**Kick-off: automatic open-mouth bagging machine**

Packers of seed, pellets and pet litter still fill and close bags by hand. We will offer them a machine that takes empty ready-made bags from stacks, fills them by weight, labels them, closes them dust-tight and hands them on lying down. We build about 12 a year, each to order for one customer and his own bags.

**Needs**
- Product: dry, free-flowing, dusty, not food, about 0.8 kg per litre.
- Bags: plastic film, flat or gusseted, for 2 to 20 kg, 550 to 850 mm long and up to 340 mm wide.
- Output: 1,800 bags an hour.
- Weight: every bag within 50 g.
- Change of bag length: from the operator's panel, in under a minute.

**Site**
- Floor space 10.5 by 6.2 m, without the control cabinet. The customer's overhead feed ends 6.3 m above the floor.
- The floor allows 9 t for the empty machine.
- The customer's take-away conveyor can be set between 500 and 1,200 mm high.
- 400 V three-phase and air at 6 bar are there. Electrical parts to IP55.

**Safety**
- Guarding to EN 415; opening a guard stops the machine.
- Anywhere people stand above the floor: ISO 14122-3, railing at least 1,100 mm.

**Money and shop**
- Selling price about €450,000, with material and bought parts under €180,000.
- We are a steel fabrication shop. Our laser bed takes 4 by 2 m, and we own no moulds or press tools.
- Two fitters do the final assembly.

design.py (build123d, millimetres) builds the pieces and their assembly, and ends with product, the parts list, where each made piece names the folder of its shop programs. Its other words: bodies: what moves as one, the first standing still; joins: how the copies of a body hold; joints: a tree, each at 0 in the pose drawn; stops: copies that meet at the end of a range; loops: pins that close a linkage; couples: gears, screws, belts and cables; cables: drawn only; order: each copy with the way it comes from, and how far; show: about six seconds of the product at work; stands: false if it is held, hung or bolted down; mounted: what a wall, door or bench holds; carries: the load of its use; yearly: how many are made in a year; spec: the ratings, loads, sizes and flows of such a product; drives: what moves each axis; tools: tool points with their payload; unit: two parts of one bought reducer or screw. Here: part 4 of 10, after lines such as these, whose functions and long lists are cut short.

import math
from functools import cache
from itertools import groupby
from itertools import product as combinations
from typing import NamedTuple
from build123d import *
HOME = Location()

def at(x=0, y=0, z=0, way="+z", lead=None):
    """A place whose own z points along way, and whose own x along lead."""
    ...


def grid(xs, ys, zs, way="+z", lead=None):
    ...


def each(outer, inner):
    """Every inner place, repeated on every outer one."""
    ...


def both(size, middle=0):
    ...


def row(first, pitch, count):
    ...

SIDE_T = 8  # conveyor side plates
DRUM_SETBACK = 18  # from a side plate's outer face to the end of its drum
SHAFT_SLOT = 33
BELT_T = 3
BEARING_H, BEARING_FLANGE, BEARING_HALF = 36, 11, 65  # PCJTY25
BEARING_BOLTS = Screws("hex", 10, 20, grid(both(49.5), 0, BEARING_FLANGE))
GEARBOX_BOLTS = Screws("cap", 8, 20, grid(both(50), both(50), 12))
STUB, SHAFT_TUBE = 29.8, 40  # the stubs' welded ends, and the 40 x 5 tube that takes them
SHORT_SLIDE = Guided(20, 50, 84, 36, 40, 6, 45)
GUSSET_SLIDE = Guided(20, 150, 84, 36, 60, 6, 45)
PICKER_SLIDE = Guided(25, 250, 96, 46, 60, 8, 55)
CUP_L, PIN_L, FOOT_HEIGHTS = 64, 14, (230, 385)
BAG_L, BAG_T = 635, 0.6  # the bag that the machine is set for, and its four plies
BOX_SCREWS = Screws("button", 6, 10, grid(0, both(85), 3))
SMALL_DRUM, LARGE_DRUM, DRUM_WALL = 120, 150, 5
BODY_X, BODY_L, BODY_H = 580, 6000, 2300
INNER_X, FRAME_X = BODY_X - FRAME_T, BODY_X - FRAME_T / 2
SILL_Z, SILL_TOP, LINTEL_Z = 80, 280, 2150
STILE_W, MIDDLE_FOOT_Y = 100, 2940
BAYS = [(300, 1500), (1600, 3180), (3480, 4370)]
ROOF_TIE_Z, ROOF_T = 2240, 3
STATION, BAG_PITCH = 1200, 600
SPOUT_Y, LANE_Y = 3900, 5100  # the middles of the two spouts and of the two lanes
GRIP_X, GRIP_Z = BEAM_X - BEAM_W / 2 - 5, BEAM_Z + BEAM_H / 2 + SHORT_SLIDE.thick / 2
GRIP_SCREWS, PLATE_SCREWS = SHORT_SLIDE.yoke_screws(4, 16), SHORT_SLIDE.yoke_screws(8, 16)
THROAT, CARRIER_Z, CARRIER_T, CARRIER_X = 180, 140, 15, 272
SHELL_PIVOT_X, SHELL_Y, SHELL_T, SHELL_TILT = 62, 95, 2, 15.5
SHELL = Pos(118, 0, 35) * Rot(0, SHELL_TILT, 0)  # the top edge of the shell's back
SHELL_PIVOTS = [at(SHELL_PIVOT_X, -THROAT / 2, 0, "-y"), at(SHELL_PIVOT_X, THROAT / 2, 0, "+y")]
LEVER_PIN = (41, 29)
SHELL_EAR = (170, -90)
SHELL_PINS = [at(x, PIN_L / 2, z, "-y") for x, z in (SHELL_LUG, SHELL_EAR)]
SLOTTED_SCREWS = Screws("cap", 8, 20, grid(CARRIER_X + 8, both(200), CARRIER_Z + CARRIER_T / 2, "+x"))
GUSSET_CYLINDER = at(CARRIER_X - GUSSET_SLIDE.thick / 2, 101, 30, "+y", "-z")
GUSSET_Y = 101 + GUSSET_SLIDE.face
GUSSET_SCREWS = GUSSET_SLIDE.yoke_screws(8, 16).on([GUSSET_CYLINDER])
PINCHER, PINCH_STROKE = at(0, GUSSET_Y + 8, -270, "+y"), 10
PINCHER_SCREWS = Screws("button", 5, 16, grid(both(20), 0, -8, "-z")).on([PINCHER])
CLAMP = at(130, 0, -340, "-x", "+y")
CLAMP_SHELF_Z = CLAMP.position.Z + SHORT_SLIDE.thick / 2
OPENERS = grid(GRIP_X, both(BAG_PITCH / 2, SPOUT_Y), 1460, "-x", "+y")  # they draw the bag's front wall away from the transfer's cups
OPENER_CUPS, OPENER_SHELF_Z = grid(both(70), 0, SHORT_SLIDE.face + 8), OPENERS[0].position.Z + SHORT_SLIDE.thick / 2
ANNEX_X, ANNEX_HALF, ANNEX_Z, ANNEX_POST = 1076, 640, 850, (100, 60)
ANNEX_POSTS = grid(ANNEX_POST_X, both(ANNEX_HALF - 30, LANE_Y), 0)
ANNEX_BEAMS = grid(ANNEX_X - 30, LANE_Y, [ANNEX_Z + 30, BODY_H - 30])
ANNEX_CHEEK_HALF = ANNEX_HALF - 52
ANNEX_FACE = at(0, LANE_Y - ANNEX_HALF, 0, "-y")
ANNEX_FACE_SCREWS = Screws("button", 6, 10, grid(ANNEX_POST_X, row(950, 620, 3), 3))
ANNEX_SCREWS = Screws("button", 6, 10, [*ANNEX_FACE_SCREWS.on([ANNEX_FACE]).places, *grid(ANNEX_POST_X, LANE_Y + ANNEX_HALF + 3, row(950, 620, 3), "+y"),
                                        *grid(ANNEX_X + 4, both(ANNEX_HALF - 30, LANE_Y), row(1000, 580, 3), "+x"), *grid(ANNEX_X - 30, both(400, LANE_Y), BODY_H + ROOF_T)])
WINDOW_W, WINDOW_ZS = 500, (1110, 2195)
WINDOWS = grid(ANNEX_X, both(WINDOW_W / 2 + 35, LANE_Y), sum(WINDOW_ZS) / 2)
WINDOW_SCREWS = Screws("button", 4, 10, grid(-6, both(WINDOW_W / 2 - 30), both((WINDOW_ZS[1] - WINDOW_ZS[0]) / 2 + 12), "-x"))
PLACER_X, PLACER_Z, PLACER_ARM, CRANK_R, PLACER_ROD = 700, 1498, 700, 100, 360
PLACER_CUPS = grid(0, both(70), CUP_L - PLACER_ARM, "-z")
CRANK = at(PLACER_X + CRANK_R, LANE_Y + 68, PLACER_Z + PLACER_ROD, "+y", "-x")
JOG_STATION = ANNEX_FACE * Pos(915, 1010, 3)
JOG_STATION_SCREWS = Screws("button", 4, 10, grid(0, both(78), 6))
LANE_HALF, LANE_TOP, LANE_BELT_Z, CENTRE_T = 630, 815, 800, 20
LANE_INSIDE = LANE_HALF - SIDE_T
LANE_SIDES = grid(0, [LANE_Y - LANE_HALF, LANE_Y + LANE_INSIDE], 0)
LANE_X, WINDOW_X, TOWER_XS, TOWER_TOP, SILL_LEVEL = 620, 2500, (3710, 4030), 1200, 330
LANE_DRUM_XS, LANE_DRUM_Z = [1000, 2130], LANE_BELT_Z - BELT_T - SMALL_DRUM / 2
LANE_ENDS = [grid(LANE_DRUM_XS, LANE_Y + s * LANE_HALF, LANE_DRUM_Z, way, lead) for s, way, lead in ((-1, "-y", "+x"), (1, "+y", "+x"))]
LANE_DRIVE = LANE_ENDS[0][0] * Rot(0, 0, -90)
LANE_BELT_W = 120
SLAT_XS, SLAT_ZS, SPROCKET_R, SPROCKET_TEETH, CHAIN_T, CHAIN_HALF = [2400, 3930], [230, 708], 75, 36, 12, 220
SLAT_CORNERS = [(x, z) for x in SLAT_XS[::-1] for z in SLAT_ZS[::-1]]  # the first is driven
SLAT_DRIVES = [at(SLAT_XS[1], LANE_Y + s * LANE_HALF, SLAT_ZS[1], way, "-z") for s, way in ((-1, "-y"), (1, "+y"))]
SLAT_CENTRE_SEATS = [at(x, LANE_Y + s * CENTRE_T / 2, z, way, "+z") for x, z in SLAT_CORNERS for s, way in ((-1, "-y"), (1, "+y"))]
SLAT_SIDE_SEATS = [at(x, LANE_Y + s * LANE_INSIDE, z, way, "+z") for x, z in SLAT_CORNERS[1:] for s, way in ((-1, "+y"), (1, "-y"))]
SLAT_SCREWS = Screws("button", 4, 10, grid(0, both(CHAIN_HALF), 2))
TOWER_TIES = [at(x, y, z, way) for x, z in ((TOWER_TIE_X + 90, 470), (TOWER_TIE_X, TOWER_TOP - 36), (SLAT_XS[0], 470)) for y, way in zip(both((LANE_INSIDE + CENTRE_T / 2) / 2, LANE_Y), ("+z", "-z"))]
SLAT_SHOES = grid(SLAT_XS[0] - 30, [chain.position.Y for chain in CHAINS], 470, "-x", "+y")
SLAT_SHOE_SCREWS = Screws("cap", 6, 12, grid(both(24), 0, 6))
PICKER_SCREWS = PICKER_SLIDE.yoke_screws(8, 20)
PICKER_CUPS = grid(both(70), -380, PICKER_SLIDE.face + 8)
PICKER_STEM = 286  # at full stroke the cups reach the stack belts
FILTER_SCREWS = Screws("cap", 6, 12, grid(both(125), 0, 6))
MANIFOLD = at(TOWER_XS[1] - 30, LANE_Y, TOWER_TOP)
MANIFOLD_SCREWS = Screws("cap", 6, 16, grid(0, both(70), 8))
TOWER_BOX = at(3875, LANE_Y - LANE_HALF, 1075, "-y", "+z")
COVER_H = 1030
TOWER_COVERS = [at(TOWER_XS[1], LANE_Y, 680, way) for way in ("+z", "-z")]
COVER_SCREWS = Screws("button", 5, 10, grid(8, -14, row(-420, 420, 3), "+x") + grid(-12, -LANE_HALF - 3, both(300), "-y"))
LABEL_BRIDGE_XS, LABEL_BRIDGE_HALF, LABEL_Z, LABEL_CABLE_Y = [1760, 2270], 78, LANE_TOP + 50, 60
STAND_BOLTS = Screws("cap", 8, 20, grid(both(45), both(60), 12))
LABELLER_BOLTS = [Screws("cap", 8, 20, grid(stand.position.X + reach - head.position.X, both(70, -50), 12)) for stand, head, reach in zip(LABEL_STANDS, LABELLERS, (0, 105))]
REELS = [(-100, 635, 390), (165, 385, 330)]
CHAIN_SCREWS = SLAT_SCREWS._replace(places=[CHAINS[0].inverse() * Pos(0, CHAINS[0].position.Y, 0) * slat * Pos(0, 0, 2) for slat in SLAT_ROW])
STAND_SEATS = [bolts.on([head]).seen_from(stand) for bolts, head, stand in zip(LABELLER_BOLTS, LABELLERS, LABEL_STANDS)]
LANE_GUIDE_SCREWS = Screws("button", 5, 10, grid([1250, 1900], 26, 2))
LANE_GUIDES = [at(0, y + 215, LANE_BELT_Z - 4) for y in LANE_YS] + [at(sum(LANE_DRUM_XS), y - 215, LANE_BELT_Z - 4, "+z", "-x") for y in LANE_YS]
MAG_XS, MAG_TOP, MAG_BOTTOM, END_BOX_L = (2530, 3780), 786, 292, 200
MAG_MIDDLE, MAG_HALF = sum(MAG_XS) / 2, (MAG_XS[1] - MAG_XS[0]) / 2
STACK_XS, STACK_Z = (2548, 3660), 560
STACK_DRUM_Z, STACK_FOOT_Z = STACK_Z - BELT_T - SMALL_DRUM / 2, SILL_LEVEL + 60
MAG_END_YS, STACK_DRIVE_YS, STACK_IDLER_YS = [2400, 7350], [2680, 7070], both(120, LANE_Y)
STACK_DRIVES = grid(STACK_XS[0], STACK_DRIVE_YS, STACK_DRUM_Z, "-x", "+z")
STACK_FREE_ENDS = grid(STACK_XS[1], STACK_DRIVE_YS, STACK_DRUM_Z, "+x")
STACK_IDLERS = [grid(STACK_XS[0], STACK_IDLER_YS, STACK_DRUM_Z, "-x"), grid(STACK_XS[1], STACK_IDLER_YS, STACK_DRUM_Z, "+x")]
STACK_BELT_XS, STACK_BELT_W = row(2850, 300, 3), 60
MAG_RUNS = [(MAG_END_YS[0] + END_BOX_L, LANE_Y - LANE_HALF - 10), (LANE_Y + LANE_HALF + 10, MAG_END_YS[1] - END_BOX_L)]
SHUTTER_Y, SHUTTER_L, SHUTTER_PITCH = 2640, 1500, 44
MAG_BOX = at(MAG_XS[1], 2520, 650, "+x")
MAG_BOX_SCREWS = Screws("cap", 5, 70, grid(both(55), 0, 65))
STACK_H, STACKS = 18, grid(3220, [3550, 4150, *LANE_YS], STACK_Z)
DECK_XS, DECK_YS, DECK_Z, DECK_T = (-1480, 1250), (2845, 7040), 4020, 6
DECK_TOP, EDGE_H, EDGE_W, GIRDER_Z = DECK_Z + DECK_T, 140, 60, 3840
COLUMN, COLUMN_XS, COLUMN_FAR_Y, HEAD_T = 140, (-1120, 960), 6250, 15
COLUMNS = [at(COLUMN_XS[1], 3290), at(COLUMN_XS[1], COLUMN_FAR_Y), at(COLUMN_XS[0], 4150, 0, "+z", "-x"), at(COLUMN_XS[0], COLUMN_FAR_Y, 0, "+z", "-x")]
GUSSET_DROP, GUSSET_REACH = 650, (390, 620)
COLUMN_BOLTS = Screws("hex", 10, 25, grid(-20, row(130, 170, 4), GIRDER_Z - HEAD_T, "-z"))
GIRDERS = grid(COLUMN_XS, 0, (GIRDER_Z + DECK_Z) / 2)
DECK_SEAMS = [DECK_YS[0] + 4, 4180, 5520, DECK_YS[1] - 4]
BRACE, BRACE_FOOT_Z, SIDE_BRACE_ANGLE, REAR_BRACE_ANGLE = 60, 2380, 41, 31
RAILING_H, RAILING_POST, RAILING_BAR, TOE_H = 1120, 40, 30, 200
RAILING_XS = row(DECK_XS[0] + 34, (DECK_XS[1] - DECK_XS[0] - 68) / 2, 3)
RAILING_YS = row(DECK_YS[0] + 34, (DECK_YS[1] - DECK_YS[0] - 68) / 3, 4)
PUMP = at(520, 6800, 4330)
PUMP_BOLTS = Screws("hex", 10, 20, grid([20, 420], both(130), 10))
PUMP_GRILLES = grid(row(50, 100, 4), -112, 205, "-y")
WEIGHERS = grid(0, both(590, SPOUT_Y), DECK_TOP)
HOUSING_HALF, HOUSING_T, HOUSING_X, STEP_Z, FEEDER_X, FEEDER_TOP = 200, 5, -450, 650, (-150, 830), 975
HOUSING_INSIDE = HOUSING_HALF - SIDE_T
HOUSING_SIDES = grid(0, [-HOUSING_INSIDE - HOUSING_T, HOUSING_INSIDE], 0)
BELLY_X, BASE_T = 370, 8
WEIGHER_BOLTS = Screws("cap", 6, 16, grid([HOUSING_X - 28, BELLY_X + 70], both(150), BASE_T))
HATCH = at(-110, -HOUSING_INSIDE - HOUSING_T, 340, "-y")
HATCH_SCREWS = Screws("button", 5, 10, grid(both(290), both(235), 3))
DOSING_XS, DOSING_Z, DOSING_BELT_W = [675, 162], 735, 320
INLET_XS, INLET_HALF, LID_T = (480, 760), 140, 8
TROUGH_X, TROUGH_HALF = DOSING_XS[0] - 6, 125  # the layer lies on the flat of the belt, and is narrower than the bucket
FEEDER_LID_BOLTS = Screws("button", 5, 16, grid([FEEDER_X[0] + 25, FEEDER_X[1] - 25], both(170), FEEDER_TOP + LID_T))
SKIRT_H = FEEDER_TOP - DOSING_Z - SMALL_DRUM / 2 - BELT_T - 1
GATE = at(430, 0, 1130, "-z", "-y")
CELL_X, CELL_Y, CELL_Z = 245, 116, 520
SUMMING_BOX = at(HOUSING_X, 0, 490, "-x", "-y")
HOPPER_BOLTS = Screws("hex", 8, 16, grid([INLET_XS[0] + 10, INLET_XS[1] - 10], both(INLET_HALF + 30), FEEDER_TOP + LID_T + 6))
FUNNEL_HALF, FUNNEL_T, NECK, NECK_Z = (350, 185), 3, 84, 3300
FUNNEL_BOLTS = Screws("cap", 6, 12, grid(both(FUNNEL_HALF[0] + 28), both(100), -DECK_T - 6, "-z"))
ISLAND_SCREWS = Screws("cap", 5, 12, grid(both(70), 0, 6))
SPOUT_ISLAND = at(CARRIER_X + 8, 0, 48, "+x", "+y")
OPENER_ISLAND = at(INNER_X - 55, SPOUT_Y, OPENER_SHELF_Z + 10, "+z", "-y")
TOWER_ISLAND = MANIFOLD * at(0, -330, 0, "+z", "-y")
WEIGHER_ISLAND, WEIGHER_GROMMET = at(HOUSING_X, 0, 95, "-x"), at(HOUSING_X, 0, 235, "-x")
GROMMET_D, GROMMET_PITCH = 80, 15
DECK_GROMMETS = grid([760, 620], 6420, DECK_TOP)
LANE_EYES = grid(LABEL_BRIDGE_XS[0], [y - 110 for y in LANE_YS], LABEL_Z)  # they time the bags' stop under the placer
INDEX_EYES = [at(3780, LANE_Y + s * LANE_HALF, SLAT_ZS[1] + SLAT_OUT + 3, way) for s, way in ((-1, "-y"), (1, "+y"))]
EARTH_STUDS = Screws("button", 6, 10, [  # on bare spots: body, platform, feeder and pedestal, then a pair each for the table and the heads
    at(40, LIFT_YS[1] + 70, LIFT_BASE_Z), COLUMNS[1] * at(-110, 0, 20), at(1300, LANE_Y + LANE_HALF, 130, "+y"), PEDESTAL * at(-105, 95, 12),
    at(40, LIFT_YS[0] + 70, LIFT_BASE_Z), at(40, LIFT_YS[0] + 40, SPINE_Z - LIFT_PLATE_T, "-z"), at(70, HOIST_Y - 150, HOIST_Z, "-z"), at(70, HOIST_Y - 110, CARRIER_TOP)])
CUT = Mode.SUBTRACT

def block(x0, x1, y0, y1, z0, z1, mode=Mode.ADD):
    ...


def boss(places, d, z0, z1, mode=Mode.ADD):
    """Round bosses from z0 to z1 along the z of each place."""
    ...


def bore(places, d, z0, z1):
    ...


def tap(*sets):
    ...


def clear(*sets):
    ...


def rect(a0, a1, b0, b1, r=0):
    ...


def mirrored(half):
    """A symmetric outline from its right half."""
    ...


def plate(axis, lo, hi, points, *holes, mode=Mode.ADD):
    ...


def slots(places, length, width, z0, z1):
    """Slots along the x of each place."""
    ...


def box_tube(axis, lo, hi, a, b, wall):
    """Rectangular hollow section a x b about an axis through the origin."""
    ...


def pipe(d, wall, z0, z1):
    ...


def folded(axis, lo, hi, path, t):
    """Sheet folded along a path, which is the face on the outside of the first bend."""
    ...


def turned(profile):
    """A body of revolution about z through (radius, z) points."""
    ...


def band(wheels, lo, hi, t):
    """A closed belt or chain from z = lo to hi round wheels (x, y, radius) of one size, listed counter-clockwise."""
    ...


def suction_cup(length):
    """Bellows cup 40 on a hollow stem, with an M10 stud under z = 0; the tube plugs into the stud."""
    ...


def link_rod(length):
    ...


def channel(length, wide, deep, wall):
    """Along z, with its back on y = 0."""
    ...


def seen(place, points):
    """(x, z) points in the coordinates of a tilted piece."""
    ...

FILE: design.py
@cache
def make_shell():
    with BuildPart() as piece:
        folded("z", -365, 0, [(-115, -SHELL_Y), (0, -SHELL_Y), (0, SHELL_Y), (-115, SHELL_Y)], SHELL_T)
        plate("y", -SHELL_Y, SHELL_Y, seen(SHELL, [(1, -400), (1, -48), (18, 15), (30, 90), (-160, 90), (-160, -400)]), mode=CUT)
        block(-SHELL_T, 0, 12 - SHELL_Y, SHELL_Y - 12, -430, -365)
        bore([SHELL.inverse() * pivot for pivot in SHELL_PIVOTS], 14, 0, 10)
    return piece.part


@cache
def make_shell_lever():
    with BuildPart() as piece:
        x, z = LEVER_PIN
        plate("y", 0, 8, [(x - 15, -z - 14, 12), (SHELL_PIVOT_X + 24, -z + 8, 12), (SHELL_PIVOT_X + 24, z - 8, 12), (x - 15, z + 14, 12)])
        bore(at(SHELL_PIVOT_X, 0, 0, "+y"), 12.02, 0, 8)
        bore(grid(x, 0, both(z), "+y"), 10, 0, 8)
    return piece.part


@cache
def make_shell_ear():
    with BuildPart() as piece:
        (x, z), = seen(SHELL, [SHELL_EAR])
        plate("y", PIN_L / 2, PIN_L / 2 + 8, [(0, z + 20), (x + 16, z + 16, 12), (x + 16, z - 16, 12), (0, z - 60)])
        bore(SHELL.inverse() * SHELL_PINS[1], 10, -8, 0)
    return piece.part


@cache
def make_cross_rod():
    with BuildPart() as piece:
        link_rod(2 * math.hypot(*LEVER_PIN))
    return piece.part


@cache
def make_slotted_plate():
    with BuildPart() as piece:
        top = CARRIER_Z + CARRIER_T + 4
        plate("x", CARRIER_X, CARRIER_X + 8, mirrored([(40, CLAMP_SHELF_Z + 8), (40, -60, 20), (285, -60, 8), (285, 70), (225, top, 8)]))
        slots(grid(CARRIER_X, 0, 100, "+x"), 400, 22, 0, 8)
        slots(grid(CARRIER_X, both(195), 30, "+x"), 130, 22, 0, 8)
        bore(grid(CARRIER_X, row(-240, 60, 9), -28, "+x"), 22, 0, 8)
        clear(SLOTTED_SCREWS)
        tap(GUSSET_SLIDE.fixing.on([GUSSET_CYLINDER]), ISLAND_SCREWS.on([SPOUT_ISLAND]))
    return piece.part


@cache
def make_opener_shelf():
    with BuildPart() as piece:
        y0, y1, root = BAYS[2][0] - 100, BAYS[2][1] + STILE_W - 15, INNER_X - 100
        arms = [corner for opener in OPENERS for corner in ((root, opener.position.Y - 45, 20), (GRIP_X + 2, opener.position.Y - 45, 6), (GRIP_X + 2, opener.position.Y + 45, 6), (root, opener.position.Y + 45, 20))]
        plate("z", OPENER_SHELF_Z, OPENER_SHELF_Z + 10, [(INNER_X, y0), (root, y0, 10), *arms, (root, y1, 10), (INNER_X, y1)])
        tap(SHORT_SLIDE.fixing.on(OPENERS), ISLAND_SCREWS.on([OPENER_ISLAND]))
    return piece.part


@cache
def make_clamp_shelf():
    with BuildPart() as piece:
        plate("z", CLAMP_SHELF_Z, CLAMP_SHELF_Z + 8, rect(CLAMP.position.X + 2, CARRIER_X + 16, -45, 45, 6))
        tap(SHORT_SLIDE.fixing.on([CLAMP]))
    return piece.part


@cache
def make_clamp_bar():
    """Carries a clamp pad, or the two cups of an opener."""
    with BuildPart() as piece:
        plate("z", SHORT_SLIDE.face, SHORT_SLIDE.face + 8, rect(-85, 85, -16, 16, 5))
        clear(PLATE_SCREWS)
        bore(OPENER_CUPS, 10, -8, 0)
    return piece.part


@cache
def make_clamp_pad():
    with BuildPart() as piece:
        plate("z", SHORT_SLIDE.face + 8, SHORT_SLIDE.face + 18, rect(-85, 85, -16, 16, 5))
        bore(PLATE_SCREWS.places, 12.5, 0, 10)
    return piece.part


@cache
def make_gusset_arm():
    with BuildPart() as piece:
        plate("y", GUSSET_Y, GUSSET_Y + 8, [(CARRIER_X - 2, 70, 6), (CARRIER_X - 36, 70, 6), (CARRIER_X - 50, -110, 30), (120, -245, 30), (-34, -245, 8), (-34, -292, 8), (150, -292, 40), (CARRIER_X - 2, -130, 40)])
        clear(GUSSET_SCREWS, PINCHER_SCREWS)
    return piece.part


@cache
def make_pincher():
    with BuildPart() as piece:
        block(-30, 30, -25, 30, 0, 22)
        block(-12, -4, 30, 85, 2, 20)
        block(-4.05, 4.05 + PINCH_STROKE, 14.95, 30, 4.95, 17.05, CUT)
        tap(PINCHER_SCREWS.seen_from(PINCHER))
    return piece.part


@cache
def make_pincher_jaw():
    with BuildPart() as piece:
        block(PINCH_STROKE - 4, PINCH_STROKE + 4, 15, 85, 5, 17)
    return piece.part


# ---------------------------------------------------------------- placer and its housing
def annex_post(n):
    box_tube("z", ANNEX_Z, BODY_H, *ANNEX_POST, 6)
    tap(ANNEX_SCREWS.seen_from(ANNEX_POSTS[n]))


@cache
def make_near_annex_post():
    with BuildPart() as piece:
        annex_post(0)
    return piece.part


@cache
def make_far_annex_post():
    with BuildPart() as piece:
        annex_post(1)
    return piece.part


@cache
def make_annex_beam():
    with BuildPart() as piece:
        box_tube("y", 60 - ANNEX_HALF, ANNEX_HALF - 60, 60, 60, 6)
        tap(ANNEX_SCREWS.seen_from(ANNEX_BEAMS[1]))
    return piece.part


@cache
def make_annex_cheek():
    with BuildPart() as piece:
        x0, x1, top = BODY_X - PLACER_X, ANNEX_X - ANNEX_POST[0] - PLACER_X, BODY_H - 8 - PLACER_Z
        plate("y", 0, SIDE_T, [(x0, top), (x0, LINTEL_Z - PLACER_Z), (-60, 400, 60), (-60, -90, 20), (x1, -200), (x1, top)], rect(40, 200, 160, 620, 40))
        slots([at(-60, 0, 0, "+y")], 120 + SHAFT_SLOT, SHAFT_SLOT, 0, SIDE_T)
        tap(BEARING_BOLTS.on([at(way="-y", lead="+z")]))
    return piece.part


@cache
def make_placer_motor_plate():
    with BuildPart() as piece:
        y, z = CRANK.position.Y, CRANK.position.Z
        plate("y", y - SIDE_T, y, [(BODY_X, BODY_H - 8), (BODY_X, LINTEL_Z), (720, z - 75, 15), (880, z - 75, 15), (ANNEX_X - 60, BODY_H - 80), (ANNEX_X - 60, BODY_H - 8)])
        bore(CRANK, SHAFT_SLOT, -SIDE_T, 0)
        tap(GEARBOX_BOLTS.on([CRANK]))
    return piece.part


@cache
def make_placer_shaft():
    with BuildPart() as piece:
        pipe(SHAFT_TUBE, 5, DRUM_SETBACK - 2 * ANNEX_CHEEK_HALF, -DRUM_SETBACK)
    return piece.part


@cache
def make_placer_arm():
    with BuildPart() as piece:
        plate("y", -4, 4, mirrored([(22, CUP_L + 8 - PLACER_ARM), (42, -20, 30), (30, 38, 20)]))
        bore(at(way="+y"), SHAFT_TUBE + 0.2, -4, 4)
    return piece.part


@cache
def make_placer_cup_bar():
    with BuildPart() as piece:
        plate("z", CUP_L - PLACER_ARM, CUP_L + 8 - PLACER_ARM, rect(-28, 28, -92, 92, 8))
        bore(PLACER_CUPS, 10, -8, 0)
    return piece.part


def lever(length, hub):
    plate("z", -10, 0, [(-38, -38, 25), (length + 18, -18, 12), (length + 18, 18, 12), (-38, 38, 25)])
    bore(HOME, hub, -10, 0)
    bore(Pos(length, 0), 10, -10, 0)


@cache
def make_placer_rocker():
    with BuildPart() as piece:
        lever(CRANK_R * math.sqrt(2), SHAFT_TUBE + 0.2)
    return piece.part


@cache
def make_placer_crank():
    with BuildPart() as piece:
        lever(CRANK_R, STUB + 0.2)
    return piece.part


@cache
def make_placer_rod():
    with BuildPart() as piece:
        link_rod(PLACER_ROD)
    return piece.part


def annex_face():
    plate("z", 0, 3, [(BODY_X + 2, 170, 3), (925, 170, 3), (925, ANNEX_Z, 3), (ANNEX_X + 4, ANNEX_Z, 3), (ANNEX_X + 4, BODY_H, 3), (BODY_X + 2, BODY_H, 3)])
    clear(ANNEX_FACE_SCREWS)


@cache
def make_annex_front():
    with BuildPart() as piece:
        annex_face()
        tap(JOG_STATION_SCREWS.on([JOG_STATION]).seen_from(ANNEX_FACE))
        bore(ANNEX_FACE.inverse() * JOG_STATION, 14, -3, 0)
    return piece.part


@cache
def make_annex_back():
    with BuildPart() as piece:
        annex_face()
    return piece.part


@cache
def make_annex_wall():
    with BuildPart() as piece:
        plate("x", ANNEX_X, ANNEX_X + 4, rect(*both(ANNEX_HALF - 1, LANE_Y), ANNEX_Z + 10, BODY_H - 1, 3), *[rect(*both(WINDOW_W / 2, w.position.Y), *WINDOW_ZS, 8) for w in WINDOWS])
        clear(ANNEX_SCREWS._replace(places=ANNEX_SCREWS.places[6:12]))
        tap(WINDOW_SCREWS.on(WINDOWS))
    return piece.part


@cache
def make_annex_window():
    with BuildPart() as piece:
        plate("x", -6, 0, rect(*both(WINDOW_W / 2 + 15), *both((WINDOW_ZS[1] - WINDOW_ZS[0]) / 2 + 26), 6))
        clear(WINDOW_SCREWS)
    return piece.part


@cache
def make_annex_roof():
    with BuildPart() as piece:
        plate("z", BODY_H, BODY_H + ROOF_T, rect(BODY_X - 2, ANNEX_X + 4, *both(ANNEX_HALF + 3, LANE_Y), 3))
        clear(ANNEX_SCREWS._replace(places=ANNEX_SCREWS.places[12:]))
    return piece.part


@cache
def make_rating_plate():
    with BuildPart() as piece:
        plate("z", 0, 1, rect(-62, 62, -72, 72, 4))
    return piece.part


@cache
def make_jog_station():
    with BuildPart() as piece:
        plate("z", 0, 6, rect(-42, 42, -92, 92, 6))
        boss(grid(0, both(38), 0), 40, 6, 26)
        clear(JOG_STATION_SCREWS)
    return piece.part


# ---------------------------------------------------------------- bag lanes, slat chains and pickers
def lane_side(seats):
    plate("y", 0, SIDE_T, [(LANE_X, 690, 5), (935, 660), (935, 70, 5), (WINDOW_X, 70), (WINDOW_X, LANE_TOP), (LANE_X, LANE_TOP, 5)])
    lug = LABEL_BRIDGE_HALF - SIDE_T - 1  # lugs close and carry the ends of the label bridges
    for x in LABEL_BRIDGE_XS:
        plate("y", 0, SIDE_T, [(x - lug, LANE_TOP), (x + lug, LANE_TOP), (x + lug, LABEL_Z - SIDE_T, 14), (x - lug, LABEL_Z - SIDE_T, 14)])
    slots(grid(LANE_DRUM_XS, 0, LANE_TOP, "+y", "+z"), 2 * (LANE_TOP - LANE_DRUM_Z) + SHAFT_SLOT, SHAFT_SLOT, 0, SIDE_T)
    tap(seats, BEARING_BOLTS.on(LANE_ENDS[0][1:] + SLAT_SIDE_SEATS[2::2]).seen_from(LANE_SIDES[0]))


@cache
def make_near_lane_side():
    with BuildPart() as piece:
        lane_side(GEARBOX_BOLTS.on([LANE_DRIVE]).seen_from(LANE_SIDES[0]))
    return piece.part


@cache
def make_far_lane_side():
    with BuildPart() as piece:
        lane_side(BEARING_BOLTS.on(LANE_ENDS[0][:1]).seen_from(LANE_SIDES[0]))
        tap(EARTH_STUDS.seen_from(LANE_SIDES[1]))
    return piece.part


@cache
def make_lane_sill():
    with BuildPart() as piece:
        plate("y", 0, SIDE_T, rect(WINDOW_X, TOWER_XS[0], 110, SILL_LEVEL))
    return piece.part


@cache
def make_lane_bridge():
    with BuildPart() as piece:
        plate("y", 0, SIDE_T, rect(WINDOW_X, TOWER_XS[0], 735, LANE_TOP - 25))
    return piece.part


@cache
def make_tower_cheek():
    with BuildPart() as piece:
        plate("y", 0, SIDE_T, [(TOWER_XS[0], 110), (TOWER_XS[1], 110, 5), (TOWER_XS[1], TOWER_TOP), (TOWER_XS[0], TOWER_TOP)])
        slots([at(TOWER_XS[1], 0, SLAT_ZS[1], "+y")], 2 * (TOWER_XS[1] - SLAT_XS[1]) + SHAFT_SLOT, SHAFT_SLOT, 0, SIDE_T)
        tap(*[screws.seen_from(LANE_SIDES[0]) for screws in (GEARBOX_BOLTS.on(SLAT_DRIVES[:1]), BEARING_BOLTS.on(SLAT_SIDE_SEATS[:1]), BOX_SCREWS.on([TOWER_BOX]), COVER_SCREWS.on(TOWER_COVERS[:1]))])
        bore(LANE_SIDES[0].inverse() * INDEX_EYES[0], 18, -SIDE_T, 0)
    return piece.part


def centre_plate(corners, seats):
    plate("y", LANE_Y - CENTRE_T / 2, LANE_Y + CENTRE_T / 2, corners)
    bore(each(seats, BEARING_BOLTS.places), BEARING_BOLTS.d, -40, 0)


@cache
def make_tower_centre():
    with BuildPart() as piece:
        centre_plate([(3800, 420, 10), (3880, 150, 10), (TOWER_XS[1] - 10, 150, 10), (TOWER_XS[1] - 10, TOWER_TOP - 60), (TOWER_XS[0], TOWER_TOP), (TOWER_XS[0], 1120, 10), (3880, 1040, 40), (3880, 560, 40), (3800, 520, 10)], SLAT_CENTRE_SEATS[:4:2])
    return piece.part


@cache
def make_lane_centre():
    with BuildPart() as piece:
        centre_plate(rect(*both(50, SLAT_XS[0]), 150, 785, 10), SLAT_CENTRE_SEATS[4::2])
    return piece.part


@cache
def make_lane_tie():
    with BuildPart() as piece:
        box_tube("y", -LANE_INSIDE, LANE_INSIDE, 60, 60, 4)
    return piece.part


@cache
def make_half_tie():
    with BuildPart() as piece:
        box_tube("y", (CENTRE_T / 2 - LANE_INSIDE) / 2, (LANE_INSIDE - CENTRE_T / 2) / 2, 60, 60, 6)
        tap(SLAT_SHOE_SCREWS.on(SLAT_SHOES[:2]).seen_from(TOWER_TIES[4]))
    return piece.part


@cache
def make_tower_bar():
    with BuildPart() as piece:
        box_tube("y", -LANE_INSIDE, LANE_INSIDE, 50, 50, 6)
        tap(*[screws.seen_from(MANIFOLD * Pos(0, 0, -25)) for screws in (MANIFOLD_SCREWS.on([MANIFOLD]), ISLAND_SCREWS.on([TOWER_ISLAND]))])
    return piece.part


@cache
def make_cover_post():
    with BuildPart() as piece:
        block(-10, 5, -25, 25, -COVER_H / 2, COVER_H / 2 - 60)
        tap(COVER_SCREWS.on(TOWER_COVERS).seen_from(TOWER_COVERS[0]))
    return piece.part


@cache
def make_tower_cover():
    with BuildPart() as piece:
        folded("z", -COVER_H / 2, COVER_H / 2, [(8, -2), (8, -LANE_HALF - 3), (-24, -LANE_HALF - 3)], 3)
        clear(COVER_SCREWS)
    return piece.part


@cache
def make_filter_shelf():
    with BuildPart() as piece:
        plate("z", -6, 0, rect(-160, 160, -80, 80, 6))
        tap(FILTER_SCREWS)
    return piece.part


@cache
def make_picker_mount():
    with BuildPart() as piece:
        plate("y", -PICKER_SLIDE.thick / 2 - 10, -PICKER_SLIDE.thick / 2, rect(-50, 50, -PICKER_SLIDE.long, -2, 6))
        tap(PICKER_SLIDE.fixing)
    return piece.part


@cache
def make_foot_lug():
    with BuildPart() as piece:
        plate("z", 0, 20, rect(-32, 32, -32, 32, 3))
        bore(HOME, 24, 0, 20)
    return piece.part


@cache
def make_lane_bed():
    with BuildPart() as piece:
        top = LANE_BELT_Z - 4
        folded("y", LANE_Y - LANE_INSIDE, LANE_Y + LANE_INSIDE, [(LANE_DRUM_XS[0] + 75, top - 45), (LANE_DRUM_XS[0] + 75, top), (LANE_DRUM_XS[1] - 75, top), (LANE_DRUM_XS[1] - 75, top - 45)], 3)
        tap(LANE_GUIDE_SCREWS.on(LANE_GUIDES))
    return piece.part


@cache
def make_placer_table():
    with BuildPart() as piece:
        top = LANE_BELT_Z - 3
        folded("y", LANE_Y - LANE_INSIDE, LANE_Y + LANE_INSIDE, [(LANE_X + 10, top - 45), (LANE_X + 10, top), (LANE_DRUM_XS[0] - 72, top), (LANE_DRUM_XS[0] - 72, top - 45)], 3)
    return piece.part


@cache
def make_lane_guide():
    """Squares the empty bags' edges."""
    with BuildPart() as piece:
        folded("x", LANE_DRUM_XS[0] + 110, LANE_DRUM_XS[1] - 110, [(0, 17), (0, 0), (42, 0)], 2)
        clear(LANE_GUIDE_SCREWS)
    return piece.part


@cache
def make_lane_drum():
    with BuildPart() as piece:
        pipe(SMALL_DRUM, DRUM_WALL, DRUM_SETBACK - 2 * LANE_HALF, -DRUM_SETBACK)
    return piece.part


@cache
def make_lane_belt():
    with BuildPart() as piece:
        band([(x, 0, SMALL_DRUM / 2 + 0.03) for x in LANE_DRUM_XS], *both(LANE_BELT_W / 2), BELT_T)
    return piece.part


@cache
def make_slat_drive_shaft():
    with BuildPart() as piece:
        pipe(SHAFT_TUBE, 5, BEARING_H + 5 + DRUM_SETBACK, LANE_HALF - CENTRE_T / 2 - DRUM_SETBACK)
    return piece.part


@cache
def make_slat_shaft():
    with BuildPart() as piece:
        pipe(SHAFT_TUBE, 5, BEARING_H + 5 + DRUM_SETBACK, LANE_INSIDE - CENTRE_T / 2 - BEARING_H - 5 - DRUM_SETBACK)
    return piece.part


@cache
def make_sprocket():
    with BuildPart() as piece:
        boss(HOME, 2 * SPROCKET_R, -3, 3)
        with PolarLocations(SPROCKET_R - 2, SPROCKET_TEETH):
            Cylinder(4.4, 6, mode=CUT)
        bore(HOME, SHAFT_TUBE + 0.2, -3, 3)
        bore(grid(both(47), 0, 0), 25, -3, 3)
    return piece.part


@cache
def make_slat_chain():
    with BuildPart() as piece:
        band([(x, z, SPROCKET_R + 0.03) for x, z in SLAT_CORNERS], -8, 8, CHAIN_T - 0.03)
        bore(CHAIN_SCREWS.places, 4, -12.5, 0)
    return piece.part

@cache
def make_slat_shoe():
    with BuildPart() as piece:
        plate("z", 0, 6, rect(-32, 32, -20, 20, 4))
        plate("x", -12, 12, mirrored([(20, 0), (20, 25), (50, 25, 3), (50, 38, 3), (25, SPROCKET_R - 30, 20)]))
        clear(SLAT_SHOE_SCREWS)
    return piece.part


@cache
def make_slat():
    with BuildPart() as piece:
        plate("y", -CHAIN_HALF - 14, CHAIN_HALF + 14, mirrored([(23, 0), (23, 2), (17, 2), (15, 4.5), (11, 4.5), (9, 2)]))
        clear(SLAT_SCREWS)
    return piece.part


@cache
def make_picker_arm():
    with BuildPart() as piece:
        plate("z", PICKER_SLIDE.face, PICKER_SLIDE.face + 8, mirrored([(45, 22, 8), (45, -40, 30), (22, -90, 30), (22, -340, 15), (90, -355, 8), (90, -400, 8)]))
        clear(PICKER_SCREWS)
        bore(PICKER_CUPS, 10, -8, 0)
    return piece.part


@cache
def make_long_cup():
    with BuildPart() as piece:
        suction_cup(PICKER_STEM)
    return piece.part


@cache
def make_vacuum_valve():
    with BuildPart() as piece:
        plate("z", 0, 6, rect(-140, 140, -60, 60, 8))
        plate("z", 6, 190, rect(-20, 110, -60, 60, 25))
        boss(Pos(70, 0), 40, 190, 215)
        clear(FILTER_SCREWS)
    return piece.part


@cache
def make_vacuum_filter():
    with BuildPart() as piece:
        boss(at(-20, 0, 110, "-x"), 150, 0, 76)
        boss(at(-20, 0, 110, "-x"), 168, 76, 92)
    return piece.part


@cache
def make_manifold():
    with BuildPart() as piece:
        plate("z", 0, 8, rect(-24, 24, -85, 85, 6))
        block(-22, 22, -40, 40, 8, 50)
        boss(at(0, 0, 70, "+y"), 66, -55, 55)
        boss(at(0, 0, 70, "+y"), 44, -110, 110)
        boss(HOME, 16, 90, 140)
        boss(at(0, 0, 165, "+x"), 66, -12, 18)
        clear(MANIFOLD_SCREWS)
    return piece.part


@cache
def make_label_bridge():
    with BuildPart() as piece:
        folded("y", -LANE_HALF, LANE_HALF, [(-LABEL_BRIDGE_HALF, LANE_TOP - LABEL_Z), (-LABEL_BRIDGE_HALF, 0), (LABEL_BRIDGE_HALF, 0), (LABEL_BRIDGE_HALF, LANE_TOP - LABEL_Z)], SIDE_T)
        tap(STAND_BOLTS.on(grid(0, both(BAG_PITCH / 2, 200), 0)))
        bore(Pos(0, LABEL_CABLE_Y), GROMMET_D, -SIDE_T, 0)
        bore(each([at(LABEL_BRIDGE_XS[0], LANE_Y, LABEL_Z).inverse()], LANE_EYES), 18, -SIDE_T, 0)
    return piece.part


def label_stand(top, reach):
    plate("z", 0, 12, rect(-100, 100, -75, 75, 8))
    boss(grid(both(72), 0, 0), 40, 12, top)
    boss(HOME, 18, 12, top + 60)
    plate("z", top, top + 30, rect(-100, 100, -35, 35, 8))
    boss(HOME, 90, top + 55, top + 67)
    boss(Pos(36, 0), 14, top + 67, top + 110)
    block(-98, 98, -70, 32, 120, 330)
    block(-98, reach, -70, -40, 140, 320)
    clear(STAND_BOLTS)


@cache
def make_near_label_stand():
    with BuildPart() as piece:
        label_stand(500, 99)
        tap(STAND_SEATS[0])
    return piece.part


@cache
def make_far_label_stand():
    with BuildPart() as piece:
        label_stand(540, 125)
        tap(STAND_SEATS[1])
    return piece.part


@cache
def make_labeller():
    with BuildPart() as piece:
        plate("z", 0, 12, [(-620, -270, 10), (-480, -270), (-330, -140), (70, -140, 10), (70, 200), (205, 370, 30), (130, 440), (-60, 680, 30), (-140, 640, 30), (-60, 330), (-200, 300, 60), (-330, 60), (-480, 30, 10)])
        slope = Pos(-660, -310) * Rot(0, 0, 36)
        with Locations(slope * Pos(420, 0, 90)):
            Box(760, 30, 156)
        with Locations(slope * Pos(690, 130, 70)):
            Box(190, 150, 116)
        with Locations(slope * Pos(465, 125, 100)):
            Box(46, 230, 176)
        boss([slope * Pos(x, y) for x, y in ((90, 32), (170, 44), (540, 45), (600, 215), (760, 215), (830, 120))], 36, 12, 190)
        boss([Pos(x, y) for x, y, _ in REELS], 50, 12, 30)
        clear(*LABELLER_BOLTS)
    return piece.part


@cache
def make_label_printer():
    with BuildPart() as piece:
        with Locations(Pos(-660, -310) * Rot(0, 0, 36) * Pos(352, 120, 140)):
            Box(180, 210, 130)
    return piece.part


def reel(x, y, d):
    boss(Pos(x, y), d, 30, 35)
    with Locations((x, y, 36)), PolarLocations(d / 4 + 20, 8):
        Box(d / 2 - 50, 4, 2)


@cache
def make_supply_reel():
    with BuildPart() as piece:
        reel(*REELS[0])
    return piece.part


@cache
def make_rewind_reel():
    with BuildPart() as piece:
        reel(*REELS[1])
    return piece.part


@cache
def make_reel_hub():
    with BuildPart() as piece:
        turned([(0, 35), (40, 35), (40, 190), (34, 196), (34, 250), (26, 258), (0, 258)])
    return piece.part


# ---------------------------------------------------------------- bag magazine
@cache
def make_magazine_tie():
    with BuildPart() as piece:
        box_tube("x", 4 - MAG_HALF, MAG_HALF - 4, 60, 60, 4)
    return piece.part


def stack_side(n, wall):
    """Side plate of the near (0) or far (1) conveyor; the one at the motor rises as the magazine's wall."""
    x, way = (STACK_XS[0] if wall else STACK_XS[1] - SIDE_T), 1 - 2 * n
    outer, lane, inner, low = MAG_END_YS[n] + way * 125, MAG_RUNS[n][1 - n], STACK_IDLER_YS[n] + way * 80, STACK_Z - 6
    start = STACK_DRIVE_YS[n] + way * 80
    crest = [(lane, low), (lane, MAG_TOP - 6, 8), (start, MAG_TOP - 6, 8), (start, low + 10), (start - way * 160, low + 10)] if wall else []
    plate("x", x, x + SIDE_T, [(outer, low, 3), (outer, STACK_FOOT_Z), (inner, STACK_FOOT_Z, 3), (inner, low, 3), *crest])
    slots(grid(x, [STACK_DRIVE_YS[n], STACK_IDLER_YS[n]], low, "+x", "+z"), 2 * (low - STACK_DRUM_Z) + SHAFT_SLOT, SHAFT_SLOT, 0, SIDE_T)
    tap(GEARBOX_BOLTS.on([STACK_DRIVES[n]]) if wall else BEARING_BOLTS.on([STACK_FREE_ENDS[n]]), BEARING_BOLTS.on([STACK_IDLERS[not wall][n]]))


@cache
def make_near_stack_wall():
    with BuildPart() as piece:
        stack_side(0, wall=True)
    return piece.part


@cache
def make_near_stack_side():
    with BuildPart() as piece:
        stack_side(0, wall=False)
    return piece.part


@cache
def make_far_stack_wall():
    with BuildPart() as piece:
        stack_side(1, wall=True)
    return piece.part


@cache
def make_far_stack_side():
    with BuildPart() as piece:
        stack_side(1, wall=False)
    return piece.part


def stack_bed(n):
    x0, x1, top = STACK_XS[0] + SIDE_T, STACK_XS[1] - SIDE_T, STACK_Z - 4
    y0, y1 = sorted((STACK_DRIVE_YS[n], STACK_IDLER_YS[n]))
    folded("y", y0 + 75, y1 - 75, [(x0, top - 45), (x0, top), (x1, top), (x1, top - 45)], 3)


@cache
def make_near_stack_bed():
    with BuildPart() as piece:
        stack_bed(0)
    return piece.part


@cache
def make_far_stack_bed():
    with BuildPart() as piece:
        stack_bed(1)
    return piece.part


def magazine_wall(n):
    x = MAG_XS[1]
    folded("y", *MAG_RUNS[n], [(x - 1, STACK_FOOT_Z - 56), (x - 1, MAG_TOP - 6), (x - 50, MAG_TOP - 6)], 3)


@cache
def make_near_magazine_wall():
    with BuildPart() as piece:
        magazine_wall(0)
    return piece.part


@cache
def make_far_magazine_wall():
    with BuildPart() as piece:
        magazine_wall(1)
    return piece.part


@cache
def make_end_box():
    with BuildPart() as piece:
        folded("x", 4 - MAG_HALF, MAG_HALF - 4, [(50, MAG_BOTTOM), (0, MAG_BOTTOM), (0, MAG_TOP), (END_BOX_L, MAG_TOP), (END_BOX_L, MAG_TOP - 40)], 3)
    return piece.part


@cache
def make_end_box_cheek():
    with BuildPart() as piece:
        plate("x", 0, 4, [(0, MAG_BOTTOM, 6), (END_BOX_L, MAG_BOTTOM), (END_BOX_L, MAG_TOP), (150, MAG_TOP), (135, MAG_TOP + 70, 25), (65, MAG_TOP + 70, 25), (50, MAG_TOP), (0, MAG_TOP, 6)])
        bore(at(0, 100, MAG_TOP + 38, "+x"), 32, 0, 4)
        tap(MAG_BOX_SCREWS.on([MAG_BOX]).seen_from(at(MAG_XS[1] - 4, MAG_END_YS[0])))
    return piece.part


@cache
def make_magazine_box():
    with BuildPart() as piece:
        plate("z", 0, 65, rect(-70, 70, -110, 110, 8))
        clear(MAG_BOX_SCREWS)
    return piece.part


@cache
def make_shutter_rail():
    with BuildPart() as piece:
        block(MAG_XS[1] - 1, MAG_XS[1] + 7, -20, 20, 160, 505)
    return piece.part


@cache
def make_shutter_slat():
    with BuildPart() as piece:
        box_tube("z", 0, SHUTTER_L, 40, 14, 2)
    return piece.part


@cache
def make_stack_drum():
    with BuildPart() as piece:
        pipe(SMALL_DRUM, DRUM_WALL, STACK_XS[0] - STACK_XS[1] + DRUM_SETBACK, -DRUM_SETBACK)
    return piece.part


def stack_belt(n):
    band([(y, 0, SMALL_DRUM / 2 + 0.03) for y in (STACK_DRIVE_YS[n], STACK_IDLER_YS[n])], *both(STACK_BELT_W / 2), BELT_T)


@cache
def make_near_stack_belt():
    with BuildPart() as piece:
        stack_belt(0)
    return piece.part


@cache
def make_far_stack_belt():
    with BuildPart() as piece:
        stack_belt(1)
    return piece.part


@cache
def make_bag_stack():
    with BuildPart() as piece:
        plate("z", 0, STACK_H, rect(*both(BAG_L / 2), -140, 140, 6))
    return piece.part


# ---------------------------------------------------------------- platform
@cache
def make_column_foot():
    with BuildPart() as piece:
        plate("z", 0, 20, rect(-150, 150, -150, 150, 10))
        bore(grid(both(115), both(115), 0), 22, 0, 20)
        tap(EARTH_STUDS.seen_from(COLUMNS[1]))
    return piece.part


@cache
def make_column():
    with BuildPart() as piece:
        box_tube("z", 20, GIRDER_Z - HEAD_T, COLUMN, COLUMN, 5)
    return piece.part


@cache
def make_column_head():
    with BuildPart() as piece:
        a = COLUMN / 2 + 8
        plate("z", GIRDER_Z - HEAD_T, GIRDER_Z, [(a, -a, 5), (a, a + GUSSET_REACH[1], 5), (-a, a + GUSSET_REACH[1], 5), (-a, 0, 10), (-a - GUSSET_REACH[0], 0, 5), (-a - GUSSET_REACH[0], -a, 5)])
        clear(COLUMN_BOLTS)
    return piece.part


def gusset(axis, lo, way, reach):
    top, root = GIRDER_Z - HEAD_T, way * COLUMN / 2
    plate(axis, lo, lo + 8, [(root, top), (root + way * reach, top), (root + way * reach, top - 15), (root + way * 12, top - GUSSET_DROP), (root, top - GUSSET_DROP)])


@cache
def make_long_gusset():
    with BuildPart() as piece:
        gusset("x", COLUMN / 2 - 18, 1, GUSSET_REACH[1])
    return piece.part


@cache
def make_short_gusset():
    with BuildPart() as piece:
        gusset("y", 10 - COLUMN / 2, -1, GUSSET_REACH[0])
    return piece.part


def girder(n):
    box_tube("y", DECK_YS[0] + EDGE_W + 4, DECK_YS[1] - EDGE_W - 4, COLUMN, DECK_Z - GIRDER_Z, 10)
    tap(COLUMN_BOLTS.on(COLUMNS).seen_from(GIRDERS[n]))


@cache
def make_left_girder():
    with BuildPart() as piece:
        girder(0)
    return piece.part


@cache
def make_right_girder():
    with BuildPart() as piece:
        girder(1)
    return piece.part


@cache
def make_joist():
    with BuildPart() as piece:
        box_tube("x", COLUMN_XS[0] + COLUMN / 2, COLUMN_XS[1] - COLUMN / 2, 80, 120, 4)
    return piece.part


@cache
def make_end_channel():
    with BuildPart() as piece:
        channel(DECK_XS[1] - DECK_XS[0] - 8, EDGE_H, EDGE_W, 7)
    return piece.part


@cache
def make_side_channel():
    with BuildPart() as piece:
        channel(DECK_YS[1] - DECK_YS[0] - 2 * EDGE_W - 8, EDGE_H, EDGE_W, 7)
    return piece.part


def deck_plate(n):
    plate("z", DECK_Z, DECK_TOP, rect(DECK_XS[0] + 4, DECK_XS[1] - 4, DECK_SEAMS[n], DECK_SEAMS[n + 1]))


def weigher_opening(place):
    block(-FUNNEL_HALF[0], FUNNEL_HALF[0], *both(FUNNEL_HALF[1], place.position.Y), DECK_Z, DECK_TOP, CUT)
    tap(WEIGHER_BOLTS.on([place]), FUNNEL_BOLTS.on([place]))


@cache
def make_front_deck():
    with BuildPart() as piece:
        deck_plate(0)
        weigher_opening(WEIGHERS[0])
    return piece.part


@cache
def make_middle_deck():
    with BuildPart() as piece:
        deck_plate(1)
        weigher_opening(WEIGHERS[1])
    return piece.part


@cache
def make_rear_deck():
    with BuildPart() as piece:
        deck_plate(2)
        bore(DECK_GROMMETS, GROMMET_D, -DECK_T, 0)
    return piece.part


def brace(angle, rise):
    """Leans from a column's face at its lower end to a beam's underside at its upper one."""
    length, slope = rise / math.cos(math.radians(angle)), math.tan(math.radians(angle))
    box_tube("z", -100, length + 100, BRACE, BRACE, 4)
    plate("y", -BRACE, BRACE, [(-40, 40 / slope), (40, -40 / slope), (40, -120), (-40, -120)], mode=CUT)
    plate("y", -BRACE, BRACE, [(-40, length - 40 * slope), (40, length + 40 * slope), (40, length + 120), (-40, length + 120)], mode=CUT)


@cache
def make_side_brace():
    with BuildPart() as piece:
        brace(SIDE_BRACE_ANGLE, GIRDER_Z - BRACE_FOOT_Z)
    return piece.part


@cache
def make_rear_brace():
    with BuildPart() as piece:
        brace(REAR_BRACE_ANGLE, DECK_Z - 120 - BRACE_FOOT_Z)
    return piece.part


@cache
def make_brace_plate():
    with BuildPart() as piece:
        middle, x = (COLUMNS[0].position.Y + COLUMN_FAR_Y) / 2, COLUMN_XS[1] + BRACE / 2
        plate("x", x, x + 8, [(middle + y, z) for y, z in mirrored([(220, GIRDER_Z - 180), (220, GIRDER_Z)])])
    return piece.part


@cache
def make_railing_foot():
    with BuildPart() as piece:
        plate("z", 0, 8, rect(-28, 28, -28, 28, 4))
    return piece.part


@cache
def make_railing_post():
    with BuildPart() as piece:
        box_tube("z", 8, RAILING_H, RAILING_POST, RAILING_POST, 3)
    return piece.part


@cache
def make_end_bar():
    with BuildPart() as piece:
        box_tube("x", RAILING_POST / 2, RAILING_XS[1] - RAILING_XS[0] - RAILING_POST / 2, RAILING_BAR, RAILING_BAR, 2)
    return piece.part


@cache
def make_side_bar():
    with BuildPart() as piece:
        box_tube("y", RAILING_POST / 2, RAILING_YS[1] - RAILING_YS[0] - RAILING_POST / 2, RAILING_BAR, RAILING_BAR, 2)
    return piece.part


@cache
def make_end_toe_board():
    with BuildPart() as piece:
        plate("y", 0, 4, rect(*DECK_XS, DECK_Z - 6, DECK_Z - 6 + TOE_H))
    return piece.part


@cache
def make_side_toe_board():
    with BuildPart() as piece:
        plate("x", 0, 4, rect(0, (DECK_YS[1] - DECK_YS[0] - 8) / 2, DECK_Z - 6, DECK_Z - 6 + TOE_H))
    return piece.part


@cache
def make_pump_stand():
    with BuildPart() as piece:
        drop = DECK_TOP - PUMP.position.Z
        folded("y", -160, 160, [(-20, drop), (-20, 0), (460, 0), (460, drop)], 10)
        tap(PUMP_BOLTS)
    return piece.part


@cache
def make_vacuum_pump():
    with BuildPart() as piece:
        plate("z", 0, 10, rect(0, 440, -150, 150, 10))
        block(40, 400, -100, 100, 10, 40)
        plate("y", -112, 112, rect(-70, 440, 40, 310, 12))
        bore(PUMP_GRILLES, 78, -20, 0)
        boss(at(440, 0, 150, "+x"), 170, 0, 50)
        boss(at(440, 0, 150, "+x"), 210, 50, 230)
        boss(at(440, 0, 150, "+x"), 170, 230, 250)
        boss(Pos(40, 0), 70, 310, 370)
        boss(at(40, 0, 350, "-x"), 64, 0, 300)
        boss(Pos(-240, 0), 110, 200, 340)
        clear(PUMP_BOLTS)
    return piece.part


@cache
def make_pump_grille():
    with BuildPart() as piece:
        boss(HOME, 78, -20, -8)
    return piece.part


# ---------------------------------------------------------------- weighers, hopper and chutes
@cache
def make_weigher_base():
    with BuildPart() as piece:
        plate("z", 0, BASE_T, rect(HOUSING_X - 50, BELLY_X + 95, -HOUSING_HALF - 25, HOUSING_HALF + 25, 10), rect(*both(FUNNEL_HALF[0] - 5), *both(FUNNEL_HALF[1] - 5), 10))
        clear(WEIGHER_BOLTS, FUNNEL_BOLTS._replace(length=20))
    return piece.part


def housing_side():
    plate("y", 0, HOUSING_T, [(HOUSING_X, BASE_T), (BELLY_X, BASE_T), (FEEDER_X[1], STEP_Z), (FEEDER_X[0], STEP_Z), (FEEDER_X[0], 800), (-270, 800), (-270, STEP_Z), (HOUSING_X, STEP_Z)])


@cache
def make_hatch_side():
    with BuildPart() as piece:
        housing_side()
        plate("y", 0, HOUSING_T, rect(*both(265, HATCH.position.X), HATCH.position.Z - 210, CELL_Z - 20, 20), mode=CUT)
        tap(HATCH_SCREWS.on([HATCH]).seen_from(HOUSING_SIDES[0]))
    return piece.part


@cache
def make_closed_side():
    with BuildPart() as piece:
        housing_side()
    return piece.part


@cache
def make_housing_back():
    with BuildPart() as piece:
        folded("y", -HOUSING_INSIDE, HOUSING_INSIDE, [(HOUSING_X, BASE_T), (HOUSING_X, STEP_Z), (-270, STEP_Z), (-270, 800), (FEEDER_X[0], 800)], HOUSING_T)
        tap(BOX_SCREWS.on([SUMMING_BOX]), ISLAND_SCREWS.on([WEIGHER_ISLAND]))
        bore(WEIGHER_GROMMET, GROMMET_D, -HOUSING_T, 0)
    return piece.part


@cache
def make_housing_belly():
    with BuildPart() as piece:
        folded("y", -HOUSING_INSIDE, HOUSING_INSIDE, [(BELLY_X, BASE_T), (FEEDER_X[1], STEP_Z), (FEEDER_X[1], FEEDER_TOP), (FEEDER_X[1] - 50, FEEDER_TOP)], HOUSING_T)
        tap(FEEDER_LID_BOLTS)
    return piece.part


@cache
def make_feeder_end():
    with BuildPart() as piece:
        folded("y", -HOUSING_INSIDE, HOUSING_INSIDE, [(FEEDER_X[0], 790), (FEEDER_X[0], FEEDER_TOP), (FEEDER_X[0] + 50, FEEDER_TOP)], HOUSING_T)
        tap(FEEDER_LID_BOLTS)
    return piece.part


def feeder_side(seats):
    plate("y", 0, SIDE_T, rect(*FEEDER_X, STEP_Z, FEEDER_TOP))
    slots(grid(DOSING_XS, 0, FEEDER_TOP, "+y", "+z"), 2 * (FEEDER_TOP - DOSING_Z) + SHAFT_SLOT, SHAFT_SLOT, 0, SIDE_T)
    tap(seats.on([at(DOSING_XS[0], 0, DOSING_Z, "-y")]), BEARING_BOLTS.on([at(DOSING_XS[1], 0, DOSING_Z, "-y")]))


@cache
def make_feeder_motor_side():
    with BuildPart() as piece:
        feeder_side(GEARBOX_BOLTS)
    return piece.part


@cache
def make_feeder_bearing_side():
    with BuildPart() as piece:
        feeder_side(BEARING_BOLTS)
    return piece.part


@cache
def make_dosing_bed():
    with BuildPart() as piece:
        top = DOSING_Z + SMALL_DRUM / 2 - 1
        folded("y", -HOUSING_INSIDE, HOUSING_INSIDE, [(DOSING_XS[1] + 72, top - 40), (DOSING_XS[1] + 72, top), (DOSING_XS[0] - 72, top), (DOSING_XS[0] - 72, top - 40)], 3)
    return piece.part


@cache
def make_dosing_drum():
    with BuildPart() as piece:
        pipe(SMALL_DRUM, DRUM_WALL, DRUM_SETBACK - 2 * HOUSING_HALF, -DRUM_SETBACK)
    return piece.part


@cache
def make_dosing_belt():
    with BuildPart() as piece:
        band([(x, 0, SMALL_DRUM / 2 + 0.03) for x in DOSING_XS], -DOSING_BELT_W / 2, DOSING_BELT_W / 2, BELT_T)
    return piece.part


@cache
def make_feeder_lid():
    with BuildPart() as piece:
        plate("z", FEEDER_TOP, FEEDER_TOP + LID_T, rect(FEEDER_X[0] - 15, FEEDER_X[1] + 5, -HOUSING_HALF - 12, HOUSING_HALF + 12, 8), rect(INLET_XS[0], TROUGH_X - 4, *both(TROUGH_HALF - 4), 3), rect(400, 416, *both(TROUGH_HALF)))
        clear(FEEDER_LID_BOLTS)
        tap(HOPPER_BOLTS)
    return piece.part


@cache
def make_inlet_skirt():
    with BuildPart() as piece:
        folded("z", *both(SKIRT_H / 2), [(DOSING_XS[1], -TROUGH_HALF - 3), (TROUGH_X + 3, -TROUGH_HALF - 3), (TROUGH_X + 3, 0)], 3)
    return piece.part


@cache
def make_gate_hood():
    with BuildPart() as piece:
        folded("x", -90, 330, [(-170, FEEDER_TOP + LID_T), (-170, 1100), (170, 1100), (170, FEEDER_TOP + LID_T)], 3)
    return piece.part


@cache
def make_gate_hood_end():
    with BuildPart() as piece:
        plate("x", 0, 3, rect(-170, 170, FEEDER_TOP + LID_T, 1100, 6))
    return piece.part


@cache
def make_gate_mount():
    with BuildPart() as piece:
        x = GATE.position.X + SHORT_SLIDE.thick / 2
        plate("x", x, x + 10, rect(-45, 45, FEEDER_TOP + LID_T, GATE.position.Z + SHORT_SLIDE.long, 4))
        tap(SHORT_SLIDE.fixing.on([GATE]))
    return piece.part
